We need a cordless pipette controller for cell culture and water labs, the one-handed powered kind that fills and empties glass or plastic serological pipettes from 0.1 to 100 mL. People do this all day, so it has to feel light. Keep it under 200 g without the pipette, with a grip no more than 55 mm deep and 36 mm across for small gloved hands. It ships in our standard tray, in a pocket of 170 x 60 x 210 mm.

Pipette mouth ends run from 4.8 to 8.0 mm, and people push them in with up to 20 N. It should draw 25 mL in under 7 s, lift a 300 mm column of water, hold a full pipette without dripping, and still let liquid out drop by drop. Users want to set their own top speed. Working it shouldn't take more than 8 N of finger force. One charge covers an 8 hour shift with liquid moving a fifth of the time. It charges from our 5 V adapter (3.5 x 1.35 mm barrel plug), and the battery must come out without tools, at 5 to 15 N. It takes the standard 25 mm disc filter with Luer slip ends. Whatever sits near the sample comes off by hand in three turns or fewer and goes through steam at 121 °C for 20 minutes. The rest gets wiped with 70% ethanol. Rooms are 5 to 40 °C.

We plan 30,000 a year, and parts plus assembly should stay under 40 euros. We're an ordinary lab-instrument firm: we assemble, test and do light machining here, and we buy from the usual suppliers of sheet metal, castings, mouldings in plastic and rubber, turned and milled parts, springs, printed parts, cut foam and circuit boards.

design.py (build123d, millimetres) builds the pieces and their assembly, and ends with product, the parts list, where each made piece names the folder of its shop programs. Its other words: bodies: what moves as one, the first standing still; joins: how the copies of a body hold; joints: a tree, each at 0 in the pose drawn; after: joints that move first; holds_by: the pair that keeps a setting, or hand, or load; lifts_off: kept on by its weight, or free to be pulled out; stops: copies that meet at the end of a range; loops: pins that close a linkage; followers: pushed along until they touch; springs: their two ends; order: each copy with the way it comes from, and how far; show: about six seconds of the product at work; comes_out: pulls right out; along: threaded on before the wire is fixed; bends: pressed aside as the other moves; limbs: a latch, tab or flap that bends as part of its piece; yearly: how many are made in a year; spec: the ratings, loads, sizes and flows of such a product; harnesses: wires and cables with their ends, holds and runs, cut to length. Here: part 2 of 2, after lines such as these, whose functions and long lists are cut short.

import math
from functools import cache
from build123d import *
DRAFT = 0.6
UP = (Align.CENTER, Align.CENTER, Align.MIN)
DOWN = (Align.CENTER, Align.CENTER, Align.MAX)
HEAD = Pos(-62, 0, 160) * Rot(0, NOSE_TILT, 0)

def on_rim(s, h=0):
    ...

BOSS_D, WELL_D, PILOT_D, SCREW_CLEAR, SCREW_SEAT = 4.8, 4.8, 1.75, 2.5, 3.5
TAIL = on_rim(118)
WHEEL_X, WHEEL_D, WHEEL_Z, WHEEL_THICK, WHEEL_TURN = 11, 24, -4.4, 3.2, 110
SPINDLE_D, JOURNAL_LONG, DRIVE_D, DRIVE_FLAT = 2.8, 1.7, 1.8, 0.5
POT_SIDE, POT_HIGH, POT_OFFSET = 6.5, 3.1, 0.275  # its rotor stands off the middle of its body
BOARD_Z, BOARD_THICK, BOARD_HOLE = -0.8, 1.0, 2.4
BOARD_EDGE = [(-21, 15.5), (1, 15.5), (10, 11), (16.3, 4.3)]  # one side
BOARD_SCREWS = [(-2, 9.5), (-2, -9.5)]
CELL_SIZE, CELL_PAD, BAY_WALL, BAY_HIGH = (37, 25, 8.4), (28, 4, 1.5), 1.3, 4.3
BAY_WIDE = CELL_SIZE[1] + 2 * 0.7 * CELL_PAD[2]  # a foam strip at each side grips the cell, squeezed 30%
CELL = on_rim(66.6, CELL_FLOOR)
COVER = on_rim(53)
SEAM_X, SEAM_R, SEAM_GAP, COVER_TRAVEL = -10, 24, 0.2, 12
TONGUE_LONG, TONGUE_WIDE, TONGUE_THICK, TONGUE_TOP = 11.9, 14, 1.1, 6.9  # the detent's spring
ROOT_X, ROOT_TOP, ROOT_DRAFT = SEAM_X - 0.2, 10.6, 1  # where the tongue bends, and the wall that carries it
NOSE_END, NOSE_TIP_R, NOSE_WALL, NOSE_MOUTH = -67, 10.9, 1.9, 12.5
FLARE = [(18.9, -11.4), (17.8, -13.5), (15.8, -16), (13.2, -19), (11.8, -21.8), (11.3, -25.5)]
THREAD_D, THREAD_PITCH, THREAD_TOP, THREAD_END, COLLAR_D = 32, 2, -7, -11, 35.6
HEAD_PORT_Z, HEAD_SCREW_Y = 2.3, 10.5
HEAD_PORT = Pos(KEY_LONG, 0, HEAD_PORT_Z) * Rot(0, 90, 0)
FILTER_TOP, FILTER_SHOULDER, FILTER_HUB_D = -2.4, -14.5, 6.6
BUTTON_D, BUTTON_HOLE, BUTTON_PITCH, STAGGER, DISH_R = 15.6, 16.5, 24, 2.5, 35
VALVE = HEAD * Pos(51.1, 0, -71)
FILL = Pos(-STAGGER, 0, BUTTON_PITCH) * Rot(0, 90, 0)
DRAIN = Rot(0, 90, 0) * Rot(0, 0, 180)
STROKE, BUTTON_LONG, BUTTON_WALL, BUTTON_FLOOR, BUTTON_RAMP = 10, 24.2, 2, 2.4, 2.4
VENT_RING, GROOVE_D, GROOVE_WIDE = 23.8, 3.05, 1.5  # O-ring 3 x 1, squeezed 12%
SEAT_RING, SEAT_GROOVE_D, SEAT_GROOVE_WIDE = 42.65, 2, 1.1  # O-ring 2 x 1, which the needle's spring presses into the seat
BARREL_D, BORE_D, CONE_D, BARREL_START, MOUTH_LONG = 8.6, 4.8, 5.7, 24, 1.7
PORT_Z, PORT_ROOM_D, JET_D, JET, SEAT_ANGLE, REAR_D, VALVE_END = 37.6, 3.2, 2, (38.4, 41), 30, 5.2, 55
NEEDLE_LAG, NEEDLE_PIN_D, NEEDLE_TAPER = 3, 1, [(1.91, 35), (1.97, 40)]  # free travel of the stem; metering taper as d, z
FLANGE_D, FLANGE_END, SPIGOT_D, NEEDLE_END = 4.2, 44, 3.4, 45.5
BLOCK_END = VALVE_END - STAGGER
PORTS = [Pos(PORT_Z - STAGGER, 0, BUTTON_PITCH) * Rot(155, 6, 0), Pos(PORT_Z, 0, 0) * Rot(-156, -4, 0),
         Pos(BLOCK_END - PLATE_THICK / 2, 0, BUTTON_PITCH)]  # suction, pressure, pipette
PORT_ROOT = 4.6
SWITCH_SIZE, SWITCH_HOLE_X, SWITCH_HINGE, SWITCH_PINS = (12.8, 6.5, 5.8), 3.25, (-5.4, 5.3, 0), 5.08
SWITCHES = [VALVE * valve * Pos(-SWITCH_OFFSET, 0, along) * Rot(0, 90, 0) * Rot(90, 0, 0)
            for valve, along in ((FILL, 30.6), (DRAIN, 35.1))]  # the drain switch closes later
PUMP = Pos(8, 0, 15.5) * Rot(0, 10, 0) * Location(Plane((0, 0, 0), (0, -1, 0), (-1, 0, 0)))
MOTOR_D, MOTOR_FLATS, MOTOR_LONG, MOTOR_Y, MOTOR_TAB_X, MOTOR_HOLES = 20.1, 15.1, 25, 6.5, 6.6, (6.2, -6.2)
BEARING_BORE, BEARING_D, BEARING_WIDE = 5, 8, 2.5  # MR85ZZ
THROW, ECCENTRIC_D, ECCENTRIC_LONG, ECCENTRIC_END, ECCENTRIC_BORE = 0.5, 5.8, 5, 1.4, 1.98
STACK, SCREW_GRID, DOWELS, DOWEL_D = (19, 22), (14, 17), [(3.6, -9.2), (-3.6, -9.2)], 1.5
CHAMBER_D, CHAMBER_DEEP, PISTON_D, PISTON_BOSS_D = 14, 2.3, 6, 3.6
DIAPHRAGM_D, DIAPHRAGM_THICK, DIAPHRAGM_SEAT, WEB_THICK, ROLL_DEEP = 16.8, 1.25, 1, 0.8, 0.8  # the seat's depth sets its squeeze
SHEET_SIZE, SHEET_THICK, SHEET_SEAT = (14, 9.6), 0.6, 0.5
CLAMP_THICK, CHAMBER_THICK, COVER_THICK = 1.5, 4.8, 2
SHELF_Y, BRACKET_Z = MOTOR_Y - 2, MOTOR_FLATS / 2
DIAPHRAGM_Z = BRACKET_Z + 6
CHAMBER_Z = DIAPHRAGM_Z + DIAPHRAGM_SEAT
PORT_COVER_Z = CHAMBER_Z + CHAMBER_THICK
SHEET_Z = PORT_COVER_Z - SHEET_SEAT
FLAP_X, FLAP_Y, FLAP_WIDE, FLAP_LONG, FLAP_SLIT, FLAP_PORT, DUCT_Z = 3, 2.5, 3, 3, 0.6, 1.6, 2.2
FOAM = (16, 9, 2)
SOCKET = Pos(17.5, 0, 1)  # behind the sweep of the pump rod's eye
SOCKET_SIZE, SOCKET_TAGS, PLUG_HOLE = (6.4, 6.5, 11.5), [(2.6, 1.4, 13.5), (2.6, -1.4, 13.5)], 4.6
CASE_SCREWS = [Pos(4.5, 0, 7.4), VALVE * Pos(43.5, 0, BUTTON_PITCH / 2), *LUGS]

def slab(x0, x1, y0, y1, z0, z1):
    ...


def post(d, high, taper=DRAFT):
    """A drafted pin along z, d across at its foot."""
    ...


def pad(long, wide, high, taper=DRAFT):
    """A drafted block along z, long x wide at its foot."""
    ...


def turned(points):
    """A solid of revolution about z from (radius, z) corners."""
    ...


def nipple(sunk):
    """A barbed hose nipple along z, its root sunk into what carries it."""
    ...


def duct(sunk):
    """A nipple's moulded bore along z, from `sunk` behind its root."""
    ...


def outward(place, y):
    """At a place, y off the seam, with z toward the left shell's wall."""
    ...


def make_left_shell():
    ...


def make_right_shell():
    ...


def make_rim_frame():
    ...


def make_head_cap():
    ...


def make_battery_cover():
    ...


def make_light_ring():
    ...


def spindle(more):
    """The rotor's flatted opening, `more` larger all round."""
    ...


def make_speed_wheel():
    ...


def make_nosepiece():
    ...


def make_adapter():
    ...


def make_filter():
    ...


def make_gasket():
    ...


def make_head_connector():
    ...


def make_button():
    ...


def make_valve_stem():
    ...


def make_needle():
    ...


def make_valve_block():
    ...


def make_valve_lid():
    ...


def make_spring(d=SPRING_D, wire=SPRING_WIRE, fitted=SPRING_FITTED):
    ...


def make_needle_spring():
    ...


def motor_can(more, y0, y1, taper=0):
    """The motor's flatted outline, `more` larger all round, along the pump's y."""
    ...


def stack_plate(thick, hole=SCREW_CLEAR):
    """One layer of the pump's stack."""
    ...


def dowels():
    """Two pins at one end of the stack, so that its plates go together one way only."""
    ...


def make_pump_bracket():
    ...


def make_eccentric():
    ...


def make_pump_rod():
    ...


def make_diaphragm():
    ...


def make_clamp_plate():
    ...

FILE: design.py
def flap_room(x, more, z0, z1):
    """A flap's outline, `more` larger at its sides and tip."""
    with BuildPart() as room:
        with BuildSketch(Plane.XY.offset(z0)):
            with Locations((x, FLAP_Y)):
                Circle(FLAP_WIDE / 2 + more)
                Rectangle(FLAP_WIDE + 2 * more, FLAP_LONG, align=(Align.CENTER, Align.MAX))
        extrude(amount=z1 - z0)
    return room.part


def sheet_blank(more):
    """The flap sheet's outline, `more` larger all round; its two large corners key it in its seat."""
    with BuildPart() as blank:
        with BuildSketch() as plan:
            with Locations((0, FLAP_Y - 0.7)):
                Rectangle(*(size + 2 * more for size in SHEET_SIZE))
            fillet(plan.vertices().group_by(Axis.Y)[-1], 4 + more)
            fillet(plan.vertices().group_by(Axis.Y)[0], 1 + more)
        extrude(amount=SHEET_THICK)
    return blank.part


def chamber():
    return Solid.make_cone(CHAMBER_D / 2, CHAMBER_D / 2 - 2, CHAMBER_DEEP)


def make_chamber_plate():
    seat = CHAMBER_THICK - SHEET_SEAT
    with BuildPart() as plate:
        add(stack_plate(CHAMBER_THICK))
        add([chamber(), Pos(0, 0, seat) * sheet_blank(0.2)], mode=Mode.SUBTRACT)
        add(flap_room(FLAP_X, FLAP_SLIT, seat - 1, seat), mode=Mode.SUBTRACT)  # the inlet flap lifts in here
        add([Pos(dowel) * post(DOWEL_D + 0.15, CHAMBER_THICK, -DRAFT) for dowel in DOWELS], mode=Mode.SUBTRACT)
        with Locations((FLAP_X, FLAP_Y - 2), (-FLAP_X, FLAP_Y)):
            Hole(FLAP_PORT / 2)
    return plate.part


def make_flap_sheet():
    with BuildPart() as sheet:
        add(sheet_blank(0))
        add([flap_room(x, FLAP_SLIT, 0, 1) - flap_room(x, 0, 0, 1) for x in (FLAP_X, -FLAP_X)], mode=Mode.SUBTRACT)
    return sheet.part


def pump_ports():
    """The roots of the suction and the pressure nipple on the port cover."""
    return [Pos(x, STACK[1] / 2, DUCT_Z) * Rot(-90, 0, 0) for x in (FLAP_X, -FLAP_X)]


def cover_pockets():
    """The inlet flap's seat and the room that the outlet flap lifts into."""
    return [Pos(FLAP_X, FLAP_Y) * post(FLAP_PORT, 3), flap_room(-FLAP_X, FLAP_SLIT, 0, 3)]


def cover_ducts():
    return [port * duct(STACK[1] / 2 - FLAP_Y) for port in pump_ports()]


def make_port_cover():
    with BuildPart() as cover:
        add([stack_plate(COVER_THICK), Pos(0, 1.5) * pad(13, 8.8, 2 * DUCT_Z), Pos(0, STACK[1] / 2 - 3.1) * pad(9.4, 6, 2 * DUCT_Z)])
        add([port * nipple(1) for port in pump_ports()])
        add([dowel.mirror(Plane.XY) for dowel in dowels()])
        add([*cover_pockets(), *cover_ducts()], mode=Mode.SUBTRACT)
    return cover.part


def make_foam(long, wide, thick):
    with BuildPart() as foam:
        with BuildSketch():
            RectangleRounded(long, wide, 1)
        extrude(amount=thick)
    return foam.part


def board_outline():
    return [(x, -y) for x, y in BOARD_EDGE] + BOARD_EDGE[::-1]


def make_circuit_board():
    with BuildPart() as board:
        with BuildSketch():
            Polygon(*board_outline(), align=None)
            with Locations(*BOARD_SCREWS):
                Circle(BOARD_HOLE / 2, mode=Mode.SUBTRACT)
            with Locations((WHEEL_X, 0)):
                Circle(SPINDLE_D / 2 + 0.1, mode=Mode.SUBTRACT)
        extrude(amount=BOARD_THICK)
    return board.part


def make_motor():
    end = MOTOR_Y + MOTOR_LONG
    with BuildPart() as motor:
        add([motor_can(0, MOTOR_Y, end - 5), motor_can(-0.5, end - 5, end)])
        with Locations(Pos(0, MOTOR_Y - 1.6) * Rot(-90, 0, 0)):
            Cylinder(3.05, MOTOR_LONG + 3.1, align=UP)
            Cylinder(1.02, 4.2, align=UP, mode=Mode.SUBTRACT)
        with Locations((MOTOR_TAB_X, end + 1.5), (-MOTOR_TAB_X, end + 1.5)):
            Box(0.4, 3, 2)
        with Locations(*[Pos(x, MOTOR_Y) * Rot(-90, 0, 0) for x in MOTOR_HOLES]):  # tapped M2
            Cylinder(1, 2.6, align=UP, mode=Mode.SUBTRACT)
    return motor.part


def make_motor_shaft():
    with BuildPart() as shaft:
        with Locations(Pos(0, -ECCENTRIC_END) * Rot(-90, 0, 0)):
            Cylinder(1, ECCENTRIC_END + MOTOR_Y + 2.5, align=UP)
    return shaft.part


def make_bearing_ring(bore, d):
    with BuildPart() as ring:
        Cylinder(d / 2, BEARING_WIDE)
        Hole(bore / 2)
    return ring.part


def make_switch():
    with BuildPart() as case:
        with Locations((0, 1.75)):
            Box(*SWITCH_SIZE)
        with GridLocations(2 * SWITCH_HOLE_X, 0, 2, 1):
            Hole(1)
        with Locations(SWITCH_HINGE):
            Cylinder(0.95, SWITCH_SIZE[2])
            Cylinder(0.95, 3.4, mode=Mode.SUBTRACT)
            Hole(0.63)
        with Locations((0, -3.25)), GridLocations(SWITCH_PINS, 0, 3, 1):
            Box(0.5, 3.5, 1.2)
    return case.part


def make_switch_lever():
    with BuildPart() as lever:
        with Locations(Pos(SWITCH_HINGE) * Rot(0, 0, 12.5)):
            Cylinder(0.6, SWITCH_SIZE[2])
            add([slab(0, 10.8, -0.15, 0.15, -1.6, 1.6), slab(9.8, 11.8, -0.15, 3.4, -1.6, 1.6)])
            with Locations((10.8, 3.4)):
                Cylinder(2.4, 2.6)
    return lever.part


def make_potentiometer():
    with BuildPart() as body:
        with Locations((0, -POT_OFFSET)):
            Box(POT_SIDE, POT_SIDE, POT_HIGH, align=UP)
        Hole(2.25)
    return body.part


def make_potentiometer_rotor():
    with BuildPart() as rotor:
        Cylinder(2.2, POT_HIGH, align=UP)
        add(spindle(0), mode=Mode.SUBTRACT)
    return rotor.part


def make_cell():
    with BuildPart() as cell:
        Box(*CELL_SIZE, align=UP)
        fillet(cell.edges().filter_by(Axis.X), 1.8)
    return cell.part


def make_charging_socket():
    with BuildPart() as socket:
        Box(*SOCKET_SIZE, align=UP)
        add(turned([(0, 0), (1.95, 0), (1.95, 8.5), (0.65, 8.5), (0.65, 1), (0, 1)]), mode=Mode.SUBTRACT)  # for a barrel plug 3.5 x 1.35
        with Locations(*SOCKET_TAGS):
            Box(0.3, 1.6, 3, align=DOWN)
    return socket.part


def make_o_ring(bore):
    with BuildPart() as ring:
        Torus(bore / 2 + 0.5, 0.5)
    return ring.part


def make_screw(long, countersunk=False):
    head = [(1.1, -0.9), (2, 0), (0, 0)] if countersunk else [(1.1, 0), (2.1, 0), (2.1, 1.05), (1.4, 1.8), (0, 1.8)]
    with BuildPart() as screw:
        add(turned([(0, -long), (0.2, -long), (1.1, 1.76 - long), *head]))
        with Locations((0, 0, head[-1][1])), PolarLocations(0, 2, angular_range=180):
            Box(2, 0.5, 1.6, mode=Mode.SUBTRACT)
    return screw.part


def make_motor_screw():
    with BuildPart() as screw:
        add(turned([(0, -4), (0.75, -4), (1, -3.75), (1, 0), (2, 0), (2, 0.7), (1.2, 1.6), (0, 1.6)]))
        with Locations((0, 0, 1.6)), PolarLocations(0, 2, angular_range=180):
            Box(2, 0.5, 1.6, mode=Mode.SUBTRACT)
    return screw.part


FLIP = Rot(180, 0, 0)
CRANK = PUMP * Pos(THROW, 0)  # at mid-stroke
ROD = CRANK * Rot(0, -math.degrees(THROW / CHAMBER_Z), 0)
WHEEL = TAIL * Pos(WHEEL_X, 0, WHEEL_Z)
POT = TAIL * Pos(WHEEL_X, 0, BOARD_Z + BOARD_THICK)
CLAMP = ROD * Pos(0, 0, CHAMBER_Z + CLAMP_THICK)
VALVES = [VALVE * FILL, VALVE * DRAIN]

if __name__ == "__main__":
    button, stem, spring, foam, cell_pad = make_button(), make_valve_stem(), make_spring(), make_foam(*FOAM), make_foam(*CELL_PAD)
    needle, needle_spring, o_ring, seat_ring = make_needle(), make_needle_spring(), make_o_ring(3), make_o_ring(2)
    switch, lever, short_screw, screw, motor_screw = make_switch(), make_switch_lever(), make_screw(6.5), make_screw(13), make_motor_screw()
    assembly = Compound(children=[
        Location() * make_left_shell(),  # Left shell-1
        Location() * make_right_shell(),  # Right shell-1
        TAIL * make_rim_frame(),  # Rim frame-1
        HEAD * make_head_cap(),  # Head cap-1
        COVER * make_battery_cover(),  # Battery cover-1
        COVER * make_light_ring(),  # Light ring-1
        WHEEL * make_speed_wheel(),  # Speed wheel-1
        HEAD * make_nosepiece(),  # Nosepiece-1
        HEAD * Pos(0, 0, NOSE_END + NOSE_WALL) * make_adapter(),  # Adapter-1
        HEAD * make_filter(),  # Filter-1
        HEAD * make_gasket(),  # Gasket-1
        HEAD * make_head_connector(),  # Head connector-1
        VALVE * make_valve_block(),  # Valve block-1
        VALVE * Pos(BLOCK_END, 0) * make_valve_lid(),  # Valve lid-1
        *[valve * button for valve in VALVES],  # Button
        *[valve * stem for valve in VALVES],  # Valve stem
        *[valve * Pos(0, 0, BUTTON_FLOOR) * spring for valve in VALVES],  # Spring
        *[valve * Pos(0, 0, VENT_RING) * o_ring for valve in VALVES],  # O-ring
        *[valve * needle for valve in VALVES],  # Needle
        *[valve * Pos(0, 0, SEAT_RING) * seat_ring for valve in VALVES],  # Seat O-ring
        *[valve * Pos(0, 0, FLANGE_END) * needle_spring for valve in VALVES],  # Needle spring
        *[place * switch for place in SWITCHES],  # Microswitch
        *[place * lever for place in SWITCHES],  # Microswitch lever
        PUMP * make_pump_bracket(),  # Pump bracket-1
        PUMP * make_motor(),  # Motor-1
        PUMP * make_motor_shaft(),  # Motor shaft-1
        *[PUMP * Pos(x, SHELF_Y) * Rot(90, 0, 0) * motor_screw for x in MOTOR_HOLES],  # Motor screw
        CRANK * Rot(90, 0, 0) * make_eccentric(),  # Eccentric-1
        CRANK * Rot(90, 0, 0) * make_bearing_ring(BEARING_BORE, BEARING_BORE + 1),  # Bearing inner ring-1
        CRANK * Rot(90, 0, 0) * make_bearing_ring(BEARING_BORE + 1.05, BEARING_D),  # Bearing outer ring-1
        ROD * make_pump_rod(),  # Pump rod-1
        PUMP * Pos(0, 0, DIAPHRAGM_Z + (DIAPHRAGM_SEAT - DIAPHRAGM_THICK) / 2) * make_diaphragm(),  # Diaphragm-1
        CLAMP * make_clamp_plate(),  # Clamp plate-1
        CLAMP * make_screw(8, True),  # Rod screw-1
        PUMP * Pos(0, 0, CHAMBER_Z) * make_chamber_plate(),  # Chamber plate-1
        PUMP * Pos(0, 0, SHEET_Z + (SHEET_SEAT - SHEET_THICK) / 2) * make_flap_sheet(),  # Flap sheet-1
        PUMP * Pos(0, 0, PORT_COVER_Z) * make_port_cover(),  # Port cover-1
        *[PUMP * Pos(0, 0, PORT_COVER_Z + COVER_THICK) * place * screw for place in GridLocations(*SCREW_GRID, 2, 2)],  # Pump screw
        *[PUMP * Rot(0, 0, a) * Pos(0, STACK[0] / 2 - 0.05, DIAPHRAGM_Z) * Rot(-90, 0, 0) * foam for a in (-90, 90)],  # Pump pad
        TAIL * Pos(0, 0, BOARD_Z) * make_circuit_board(),  # Circuit board-1
        POT * make_potentiometer(),  # Potentiometer-1
        POT * make_potentiometer_rotor(),  # Potentiometer rotor-1
        *[CELL * Rot(0, 0, a) * Pos(0, BAY_WIDE / 2, BAY_HIGH - CELL_PAD[1] / 2) * Rot(90, 0, 0) * cell_pad for a in (0, 180)],  # Cell pad
        CELL * make_cell(),  # Cell-1
        SOCKET * make_charging_socket(),  # Charging socket-1
        *[TAIL * Pos(x, y, BOARD_Z + BOARD_THICK) * short_screw for x, y in BOARD_SCREWS],  # Board screw
        *[outward(place, -SCREW_SEAT) * FLIP * screw for place in CASE_SCREWS],  # Case screw
        *[HEAD * Pos(0, y, THREAD_TOP) * FLIP * screw for y in (HEAD_SCREW_Y, -HEAD_SCREW_Y)],  # Head screw
    ])


def at(place, x=0, y=0, z=0):
    return list((place * Pos(x, y, z)).position)


def way(place, x=0, y=0, z=0):
    return list((place * Pos(x, y, z)).position - place.position)


def copies(name, count):
    return [f"{name}-{k + 1}" for k in range(count)]


def put(names, direction, travel=30):
    return {"put": names if isinstance(names, list) else [names], "from": direction, "travel": travel}


def hose(name, start, end, run):
    """A hose pushed over two nipples, each given as its copy, the place of its root and the step after which it goes on."""
    ends = {key: {"on": copy, "by": "fitting", "at": at(root, z=1), "out": way(root, z=1), "after": step}
            for key, (copy, root, step) in zip("ab", (start, end))}
    return {"name": name, "after": start[2], "ends": ends, "runs": [["a", *run, "b"]],
            "cables": [{"kind": "silicone hose 4x2.5", "d": 4, "from": "a", "to": "b"}]}


def soldered(copy, place, tags, out):
    pins = {name: at(place, *tag) for name, tag in tags.items()}
    return {"on": copy, "by": "solder", "at": [sum(v) / 2 for v in zip(*pins.values())], "pins": pins, "out": way(place, *out)}


def act(name, moved, grip, spot, by, curve, hold="Left shell-1", source="estimated from usual values"):
    """One thing that a hand does; the curve gives its force in N, or its torque in N mm, along the move."""
    return {"act": name, **moved, "from": curve[0][0], "to": curve[-1][0], "grip": grip, "at": spot, "hold": hold, "by": by,
            "curve": curve, "source": source}


WHITE, BLUE = "#f1f1f2 plastic", "#86b2e6 plastic"
MADE = {"Left shell": ("ABS", WHITE), "Right shell": ("ABS", WHITE), "Rim frame": ("ABS", BLUE), "Head cap": ("ABS", WHITE),
        "Battery cover": ("ABS", WHITE), "Light ring": ("PC", "#bcd6f4 translucent plastic"), "Speed wheel": ("ABS", BLUE), "Button": ("ABS", BLUE),
        "Nosepiece": ("PP", "clear #2fb0ff"), "Adapter": ("silicone", "clear"), "Gasket": ("silicone", "white rubber"),
        "Head connector": ("acetal (POM)", WHITE), "Valve block": ("acetal (POM)", WHITE), "Valve lid": ("acetal (POM)", WHITE),
        "Valve stem": ("brass C360", "brass"), "Spring": ("stainless steel 304", "stainless steel"), "Eccentric": ("brass C360", "brass"),
        "Needle": ("brass C360", "brass"), "Needle spring": ("stainless steel 304", "stainless steel"), "Cell pad": ("foam", "dark grey foam"),
        "Pump bracket": ("ABS", "black plastic"), "Pump rod": ("acetal (POM)", WHITE), "Diaphragm": ("rubber EPDM", "black rubber"),
        "Clamp plate": ("acetal (POM)", WHITE), "Chamber plate": ("ABS", "black plastic"), "Flap sheet": ("silicone", "white rubber"),
        "Port cover": ("acetal (POM)", "black plastic"), "Pump pad": ("foam", "dark grey foam"), "Circuit board": ("FR4", "green")}
MOTOR = "pump motor, brushed DC, flat 20 mm can, 3.7 V 1 W, 6000 rpm"
BEARING = "shielded ball bearing MR85ZZ, 5 x 8 x 2.5, radial clearance MC5"  # both its rings are pressed
MICROSWITCH = "roller-lever microswitch 12.8 x 5.8, 3 A, 0.8 N, solder pins"
POTENTIOMETER = "hollow-rotor potentiometer 6 mm, 50k linear, long-life track for 10000 cycles, surface mount"
FORWARD, REARWARD, RIGHT = way(VALVE, x=-1), way(VALVE, x=1), [0, 1, 0]
NOSE_UP, NOSE_DOWN, STACK_OUT = way(HEAD, z=1), way(HEAD, z=-1), way(PUMP, z=1)
VALVE_NIPPLES = [("Valve block-1", VALVE * port * Pos(0, 0, PORT_ROOT), "@valves") for port in PORTS]
PUMP_NIPPLES = [("Port cover-1", PUMP * Pos(0, 0, PORT_COVER_Z) * port, "Pump pad-2") for port in pump_ports()]
SWITCH_TAGS = {"COM": (-SWITCH_PINS, -5, 0), "NO": (0, -5, 0)}
MOTOR_TAGS = {pin: (x, MOTOR_Y + MOTOR_LONG + 3, 0) for pin, x in (("1", MOTOR_TAB_X), ("2", -MOTOR_TAB_X))}
MOUTH, PIPETTE = at(HEAD, 6, 0, NOSE_END + NOSE_WALL), {"mate": "serological pipette"}
BUTTONS = list(zip((1, 2), ("fill", "drain"), VALVES, SWITCHES))

product = {
    "name": "Cordless pipette controller, 0.1-100 mL",
    "yearly": 30000,
    "pieces": {
        **{name: {"folder": name.lower().replace(" ", "_"), "material": material, "finish": finish} for name, (material, finish) in MADE.items()},
        "Filter": {"bought": "disc filter 25 mm, hydrophobic PTFE membrane 0.45 um, Luer slip", "material": "PP", "finish": "#c9c6f0 plastic", "grams": 2.5},
        "O-ring": {"bought": "ORING 3x1", "material": "rubber NBR"},  # fitted with silicone grease
        "Seat O-ring": {"bought": "ORING 2x1", "material": "rubber NBR"},
        "Bearing inner ring": {"bought": BEARING, "material": "steel", "finish": "steel", "grams": 0.1},
        "Bearing outer ring": {"bought": BEARING, "material": "steel", "finish": "steel", "grams": 0.25},
        "Motor": {"bought": MOTOR, "material": "steel", "finish": "zinc steel", "grams": 16.6,
                  "threads": [{"male": False, "d": 2, "pitch": 0.4, "from": [x, MOTOR_Y, 0], "to": [x, MOTOR_Y + 2.6, 0]} for x in MOTOR_HOLES]},
        "Motor shaft": {"bought": MOTOR, "material": "steel", "finish": "steel", "grams": 0.27},
        "Microswitch": {"bought": MICROSWITCH, "material": "pbt", "finish": "black plastic", "grams": 0.5},
        "Microswitch lever": {"bought": MICROSWITCH, "material": "stainless steel 301", "finish": "stainless steel", "grams": 0.2},
        "Potentiometer": {"bought": POTENTIOMETER, "material": "pbt", "finish": "black plastic", "grams": 0.2},
        "Potentiometer rotor": {"bought": POTENTIOMETER, "material": "pbt", "finish": "white plastic", "grams": 0.05},
        "Cell": {"bought": "lithium pouch cell 8.4 x 25 x 37 mm, 3.7 V, 0.7 Ah, with protection board and 10k thermistor, in a shrink sleeve",
                 "material": "cell in aluminium foil", "finish": "aluminium", "grams": 14},
        "Charging socket": {"bought": "DC barrel socket 3.5 x 1.35, solder tags, 12 V 1 A", "material": "pbt", "finish": "black plastic", "grams": 0.6},
        "Rod screw": {"bought": "countersunk tapping screw 2.2 x 8", "material": "stainless steel", "finish": "stainless steel", "grams": 0.15,
                      "threads": [{"male": True, "d": 2.2, "pitch": -0.8, "from": [0, 0, -0.9], "to": [0, 0, -8]}]},
        "Pump screw": {"bought": "TAPPING 2.2x13"}, "Board screw": {"bought": "TAPPING 2.2x6.5"},
        "Case screw": {"bought": "TAPPING 2.2x13"}, "Head screw": {"bought": "TAPPING 2.2x13"},
        "Motor screw": {"bought": "ISO7045 M2x4"},  # fitted with thread locker
    },
    "bodies": {
        "housing": ["Left shell-1"],
        **{name: [f"Button-{k}", f"Valve stem-{k}", f"O-ring-{k}"] for k, name, *_ in BUTTONS},
        **{f"{name} needle": [f"Needle-{k}", f"Seat O-ring-{k}"] for k, name, *_ in BUTTONS},
        **{f"{name} switch": [f"Microswitch lever-{k}"] for k, name, *_ in BUTTONS},
        "crank": ["Motor shaft-1", "Eccentric-1", "Bearing inner ring-1"], "rod": ["Pump rod-1", "Bearing outer ring-1", "Clamp plate-1", "Rod screw-1"],
        "wheel": ["Speed wheel-1", "Potentiometer rotor-1"], "nose": ["Nosepiece-1", "Adapter-1", "Filter-1"],
        "cover": ["Battery cover-1", "Light ring-1"],
    },
    "joins": [["Valve stem-1", "Button-1", "press"], ["Valve stem-2", "Button-2", "press"], ["Valve lid-1", "Valve block-1", "weld"],
              ["Gasket-1", "Head connector-1", "press"], ["Eccentric-1", "Motor shaft-1", "press"], ["Light ring-1", "Battery cover-1", "glue"],
              ["Pump pad-1", "Pump bracket-1", "glue"], ["Pump pad-2", "Pump bracket-1", "glue"],
              ["Adapter-1", "Nosepiece-1", "press"], ["Filter-1", "Adapter-1", "press"],
              ["Bearing inner ring-1", "Eccentric-1", "press"], ["Bearing outer ring-1", "Pump rod-1", "press"],
              ["Cell pad-1", "Rim frame-1", "glue"], ["Cell pad-2", "Rim frame-1", "glue"], ["Potentiometer-1", "Circuit board-1", "solder"]],
    "joints": [
        *[{"name": name, "type": "slide", "on": "housing", "moves": name, "at": at(valve), "axis": way(valve, z=1), "range": [0, STROKE]}
          for _, name, valve, _ in BUTTONS],
        *[{"name": f"{name} needle", "type": "slide", "on": "housing", "moves": f"{name} needle", "at": at(valve, z=JET[1]), "axis": way(valve, z=1),
           "range": [0, STROKE - NEEDLE_LAG]} for _, name, valve, _ in BUTTONS],
        *[{"name": f"{name} switch", "type": "hinge", "on": "housing", "moves": f"{name} switch", "at": at(switch, *SWITCH_HINGE),
           "axis": way(switch, z=-1), "range": [0, 11]} for _, name, _, switch in BUTTONS],
        {"name": "motor", "type": "hinge", "on": "housing", "moves": "crank", "at": at(PUMP), "axis": way(PUMP, y=1)},
        {"name": "rod", "type": "hinge", "on": "crank", "moves": "rod", "at": at(CRANK), "axis": way(PUMP, y=1)},
        {"name": "speed", "type": "hinge", "on": "housing", "moves": "wheel", "at": at(WHEEL), "axis": way(WHEEL, z=1),
         "range": [-WHEEL_TURN, WHEEL_TURN], "holds_by": ["Potentiometer-1", "Potentiometer rotor-1"]},
        {"name": "nose", "type": "screw", "on": "housing", "moves": "nose", "at": at(HEAD, z=THREAD_END), "axis": NOSE_DOWN, "pitch": THREAD_PITCH,
         "range": [0, 720], "comes_out": True},
        {"name": "cover", "type": "slide", "on": "housing", "moves": "cover", "at": at(COVER), "axis": way(COVER, x=1), "range": [0, COVER_TRAVEL],
         "holds_by": ["latch", "Head cap-1"], "lifts_off": True},  # hooked down when shut; it lifts off only at its rear stop
    ],
    "limbs": [{"name": "latch", "of": "Battery cover-1",
               "box": [[SEAM_X - TONGUE_LONG - 1, -TONGUE_WIDE / 2 - 1, 5], [ROOT_X, TONGUE_WIDE / 2 + 1, TONGUE_TOP + 1]],
               "at": at(COVER, ROOT_X, 0, TONGUE_TOP - TONGUE_THICK / 2), "axis": [0, -1, 0], "range": [0, 4.5]},
              *[{"name": name, "of": "Flap sheet-1", "box": [[x - 1.8, FLAP_Y - FLAP_LONG, -1], [x + 1.8, FLAP_Y + 1.8, 1]],
                 "at": at(PUMP, x, FLAP_Y - FLAP_LONG, (SHEET_Z + PORT_COVER_Z) / 2), "axis": way(PUMP, -x / FLAP_X), "range": [0, 12]}
                for name, x in (("inlet flap", FLAP_X), ("outlet flap", -FLAP_X))]],
    "stops": [*[{"joint": name, "at": 0, "between": [f"Button-{k}", "Left shell-1"]} for k, name, *_ in BUTTONS],
              *[{"joint": name, "at": STROKE, "between": [f"Valve stem-{k}", "Valve block-1"]} for k, name, *_ in BUTTONS],
              *[{"joint": f"{name} needle", "at": 0, "between": [f"Seat O-ring-{k}", "Valve block-1"]} for k, name, *_ in BUTTONS],
              *[{"joint": "speed", "at": end, "between": ["Speed wheel-1", "Rim frame-1"]} for end in (-WHEEL_TURN, WHEEL_TURN)],
              {"joint": "nose", "at": 0, "between": ["Nosepiece-1", "Head connector-1"]},
              {"joint": "cover", "at": 0, "between": ["Battery cover-1", "Head cap-1"]},
              {"joint": "cover", "at": COVER_TRAVEL, "between": ["Battery cover-1", "Rim frame-1"]}],
    # The diaphragm guides the rod
    "loops": [{"type": "slot", "between": ["housing", "rod"], "at": at(ROD, z=CHAMBER_Z), "axis": way(PUMP, y=1), "along": STACK_OUT}],
    "followers": [*[{"joint": f"{name} switch", "between": [f"Microswitch lever-{k}", f"Button-{k}"], "toward": -1} for k, name, *_ in BUTTONS],
                  *[{"joint": f"{name} needle", "between": [f"Needle-{k}", f"Valve stem-{k}"], "toward": -1} for k, name, *_ in BUTTONS],
                  {"joint": "latch", "between": ["latch", "Head cap-1"], "toward": -1}],
    "bends": [["Diaphragm-1", "Pump rod-1"], ["Diaphragm-1", "Clamp plate-1"]],
    "springs": [{"copy": f"{spring}-{k}", "from": [body, at(valve, z=start)], "to": ["housing", at(valve, z=end)]} for k, name, valve, _ in BUTTONS
                for spring, body, start, end in (("Spring", name, BUTTON_FLOOR, BARREL_START), ("Needle spring", f"{name} needle", FLANGE_END, VALVE_END))],
    "harnesses": [
        hose("Suction hose", PUMP_NIPPLES[0], VALVE_NIPPLES[0], [58, at(SWITCHES[1], z=-5.3), at(VALVE, 36.8, -8, -3)]),
        hose("Pressure hose", PUMP_NIPPLES[1], VALVE_NIPPLES[1], [32, at(SWITCHES[1], z=5.3)]),
        hose("Pipette hose", VALVE_NIPPLES[2], ("Head connector-1", HEAD * HEAD_PORT, "Head connector-1"),
             [115, at(on_rim(90, -8), y=-4.5), at(on_rim(66, -7.7), y=-4.5), at(on_rim(48, -7), y=-2.5), at(on_rim(27, 0.5), y=-1)]),
        {"name": "Grip harness", "after": "@deck",
         "ends": {"board": {"board": "Circuit board-1", "ref": "J2"},
                  "fill": soldered("Microswitch-1", SWITCHES[0], SWITCH_TAGS, (-0.6, -0.8, 0)),
                  "drain": soldered("Microswitch-2", SWITCHES[1], SWITCH_TAGS, (-0.8, -0.6, 0)),
                  "motor": soldered("Motor-1", PUMP, MOTOR_TAGS, (0, 0.6, 0.8)),
                  "socket": soldered("Charging socket-1", SOCKET, dict(zip("12", SOCKET_TAGS)), (0.28, 0, 0.96))},
         "holds": {"upper": {"at": at(VALVE, 39, 7, 38), "along": way(VALVE, z=-1)},
                   "block": {"by": "tape", "on": "Valve block-1", "at": at(VALVE, 39, 5.7, BUTTON_PITCH), "along": way(VALVE, z=-1)},
                   "lower": {"at": at(VALVE, 41.5, 7, -7), "along": way(VALVE, z=-1)}},
         "runs": [["board", 29, "upper", 15, "block", 33, at(VALVE, 38, 7, 12), "lower"], ["upper", 20, "fill"], ["lower", 30, [0, 0, 40], "drain"],
                  ["lower", 16, "motor"], ["lower", 55, [12, 11, 45], [21, 5, 30], "socket"]],
         "wires": [["MOTOR", "board.1", "motor.2", "AWG28 blue", 0.4], ["RUN", "board.2", "motor.1", "AWG28 orange", 0.4],
                   ["RUN", "board.3", "fill.NO", "AWG28 yellow", 0.4], ["RUN", "fill.NO", "drain.NO", "AWG28 yellow", 0.4],
                   ["VBAT", "board.4", "fill.COM", "AWG28 white", 0.4], ["VBAT", "fill.COM", "drain.COM", "AWG28 white", 0.4],
                   ["GND", "board.5", "socket.2", "AWG28 black", 0.25], ["VIN", "board.6", "socket.1", "AWG28 red", 0.25]]},
        {"name": "Cell lead", "after": "Cell-1",
         "ends": {"board": {"board": "Circuit board-1", "ref": "J1"},
                  "cell": {"on": "Cell-1", "by": "lead", "at": at(CELL, CELL_SIZE[0] / 2, 8, 6.8), "out": way(CELL, 0.8, 0, 0.6), "row": RIGHT, "pitch": 2}},
         "runs": [["cell", 24, at(on_rim(90, 7)), "board"]],
         "wires": [["CELL", "cell.1", "board.1", "AWG28 red", 0.4], ["TEMP", "cell.2", "board.2", "AWG28 yellow"],
                   ["GND", "cell.3", "board.3", "AWG28 black", 0.4]]},
    ],
    "order": [
        {"group": "rod", "steps": [{"put": ["Pump rod-1"]}, put(["Bearing inner ring-1", "Bearing outer ring-1"], way(PUMP, y=-1))]},
        {"group": "pump", "steps": [
            {"put": ["Pump bracket-1"]}, put(["Motor-1", "Motor shaft-1"], way(PUMP, y=1)),
            *[put(name, way(PUMP, y=-1)) for name in (copies("Motor screw", 2), "Eccentric-1")],
            {"put": ["@rod"], "path": [way(PUMP, y=-3.7), way(PUMP, z=-7.5), way(PUMP, y=-20)]},
            *[put(name, way(ROD, z=1)) for name in ("Diaphragm-1", "Clamp plate-1", "Rod screw-1")],
            *[put(name, STACK_OUT) for name in ("Chamber plate-1", "Flap sheet-1", "Port cover-1", copies("Pump screw", 4))],
            put("Pump pad-1", [0, -1, 0]), put("Pump pad-2", RIGHT)]},
        *[{"group": f"{name} stem", "steps": [{"put": [f"Valve stem-{k}"]}, put(f"O-ring-{k}", REARWARD), put(f"Button-{k}", FORWARD)]}
          for k, name, *_ in BUTTONS],
        *[{"group": f"{name} needle", "steps": [{"put": [f"Needle-{k}"]}, put(f"Seat O-ring-{k}", FORWARD)]} for k, name, *_ in BUTTONS],
        {"group": "valves", "steps": [
            {"put": ["Valve block-1"]}, *[put(name, REARWARD) for name in ("@fill needle", "@drain needle", copies("Needle spring", 2), "Valve lid-1")],
            *[put(name, FORWARD) for name in (copies("Spring", 2), "@fill stem", "@drain stem")]]},
        # The potentiometer is reflowed with the board's other parts
        {"group": "board", "steps": [{"put": ["Circuit board-1"]}, put(["Potentiometer-1", "Potentiometer rotor-1"], way(TAIL, z=1))]},
        {"group": "deck", "steps": [
            {"put": ["Rim frame-1"]}, put("@board", way(TAIL, z=1)), put(copies("Board screw", 2), way(TAIL, z=1)), put("Speed wheel-1", way(TAIL, z=-1))]},
        {"put": ["Left shell-1"]},
        *[put(name, RIGHT, 60) for name in (["Microswitch-1", "Microswitch lever-1"], ["Microswitch-2", "Microswitch lever-2"],
                                            "Charging socket-1", "@pump", "@valves", "@deck")],
        put("Right shell-1", RIGHT, 40), put(copies("Case screw", 4), RIGHT), put("Head connector-1", NOSE_DOWN),
        put("Head cap-1", NOSE_UP), put(copies("Head screw", 2), NOSE_DOWN), put(copies("Cell pad", 2), way(TAIL, z=1)), put("Cell-1", way(TAIL, z=1)),
        {"group": "lid", "steps": [{"put": ["Battery cover-1"]}, put("Light ring-1", way(COVER, z=1))]},
        {"put": ["@lid"], "path": [way(COVER, x=COVER_TRAVEL), way(COVER, z=25)]},
        put("Gasket-1", NOSE_DOWN),
        {"group": "nose", "steps": [{"put": ["Nosepiece-1"]}, put("Adapter-1", NOSE_UP, 65), put("Filter-1", NOSE_UP)]},
        put("@nose", NOSE_DOWN),
    ],
    "show": [{"move": {"speed": 70}, "seconds": 0.7}, {"move": {"fill": STROKE}, "seconds": 0.6}, {"light": True, "seconds": 0.1},
             {"move": {"motor": 1440}, "seconds": 1.2, "steady": True}, {"move": {"fill": 0}, "seconds": 0.5}, {"light": False, "seconds": 0.3},
             {"move": {"drain": STROKE}, "seconds": 0.8}, {"light": True, "seconds": 0.1},
             {"move": {"motor": 2880}, "seconds": 1.2, "steady": True}, {"move": {"drain": 0}, "seconds": 0.5}, {"light": False, "seconds": 0.1}],
    "spec": {
        "size": [154, 47, 182], "volts": 3.7, "watts": 1, "range_c": [5, 40],
        "grams": 200,
        "run_hours": 8,  # of intermittent work
        "mates": [["Adapter-1", "nose"], ["Filter-1", "luer male"], ["Filter-1", "luer female"]],
        "wetted": ["Adapter-1", "Nosepiece-1", "Filter-1"],
        "meets": ["water", "ethanol", "autoclave"],  # only the nose's parts are steamed, and the filter is replaced
        "work": [{"drive": name, "by": "finger", "out": f"{name} needle", "travel": STROKE - NEEDLE_LAG} for _, name, *_ in BUTTONS],
        "loads": [{"on": "Adapter-1", "newtons": 20, "way": NOSE_UP, "at": MOUTH}],

        "flows": [*[{"of": "air", "bar": 0.3, "in": at(VALVE_NIPPLES[k - 1][1], z=4), "out": at(VALVE_NIPPLES[2][1], z=4),
                     "open": {name: STROKE}, "shut": {name: 0}, "bore": 0.5} for k, name, *_ in BUTTONS],
                  {"of": "air", "bar": 0.3, "in": at(PUMP_NIPPLES[0][1], z=4), "out": at(PUMP_NIPPLES[1][1], z=4),
                   "open": {"inlet flap": 12, "outlet flap": 12}, "bore": 0.5},
                  {"of": "air", "bar": 0.3, "in": at(HEAD, z=NOSE_END + 5), "out": at(HEAD * HEAD_PORT, z=4), "bore": 1}],
        "acts": [
            act("lift", {"mate": "bench"}, "Left shell-1", [0, -14.7, 48], ["weight"], [[0, 1.8], [100, 1.8]], None, "worked"),
            act("insert pipette", PIPETTE, "Nosepiece-1", at(HEAD, y=-NOSE_TIP_R, z=-55), ["the adapter's ribs"], [[0, 0], [6, 2], [12, 9], [18, 18]]),
            act("set speed", {"joint": "speed"}, "Speed wheel-1", at(WHEEL, WHEEL_D / 2, 0, 1), ["the potentiometer's wiper"],
                [[-WHEEL_TURN, 6], [WHEEL_TURN, 6]]),
            *[act(doing, {"joint": name}, f"Button-{k}", at(valve, z=0.4),
                  [f"Spring-{k}", f"Needle spring-{k}", [f"O-ring-{k}", "Valve block-1"], "silicone grease", "microswitch"],
                  [[0, 1.7], [2, 3], [NEEDLE_LAG, 3.1], [NEEDLE_LAG + 0.2, 4.1], [STROKE, 7.4]], source="worked")
              for doing, (k, name, valve, _) in zip(("aspirate", "dispense"), BUTTONS)],
            act("remove pipette", PIPETTE, "Nosepiece-1", at(HEAD, y=-NOSE_TIP_R, z=-55), ["the adapter's ribs"], [[0, 14], [6, 7], [12, 1.5], [18, 0]]),
            act("unscrew nose", {"joint": "nose"}, "Nosepiece-1", at(HEAD, y=-FLARE[2][0], z=FLARE[2][1]), [["Gasket-1", "Filter-1"]],
                [[0, 300], [40, 60], [600, 30], [720, 5]]),
            act("change filter", {"mate": "luer female"}, "Filter-1", at(HEAD, y=-FILTER_HUB_D / 2, z=-5), [["Filter-1", "Adapter-1"]],
                [[0, 6], [8.5, 0]], "Nosepiece-1"),
            act("refit nose", {"joint": "nose"}, "Nosepiece-1", at(HEAD, y=-FLARE[2][0], z=FLARE[2][1]), [["Gasket-1", "Filter-1"]],
                [[720, 5], [600, 30], [40, 80], [0, 450]]),
            act("open battery cover", {"joint": "cover"}, "Battery cover-1", at(COVER, 10, 0, 12.4), [["Battery cover-1", "Head cap-1"]],
                [[0, 0.5], [1, 9], [1.2, 2], [2.8, 0.5], [COVER_TRAVEL, 0.5]], source="worked"),
            act("plug in charger", {"mate": "barrel plug 3.5 x 1.35"}, "Left shell-1", [0, -14.7, 48], ["the socket's contact spring"], [[0, 1], [5, 8], [8.5, 5]]),
        ],
    },
}
THREAD = {"d": THREAD_D, "pitch": THREAD_PITCH, "from": [0, 0, THREAD_TOP], "to": [0, 0, THREAD_END]}
product["pieces"]["Nosepiece"]["threads"] = [{"male": False, **THREAD}]
product["pieces"]["Head connector"]["threads"] = [{"male": True, **THREAD}]
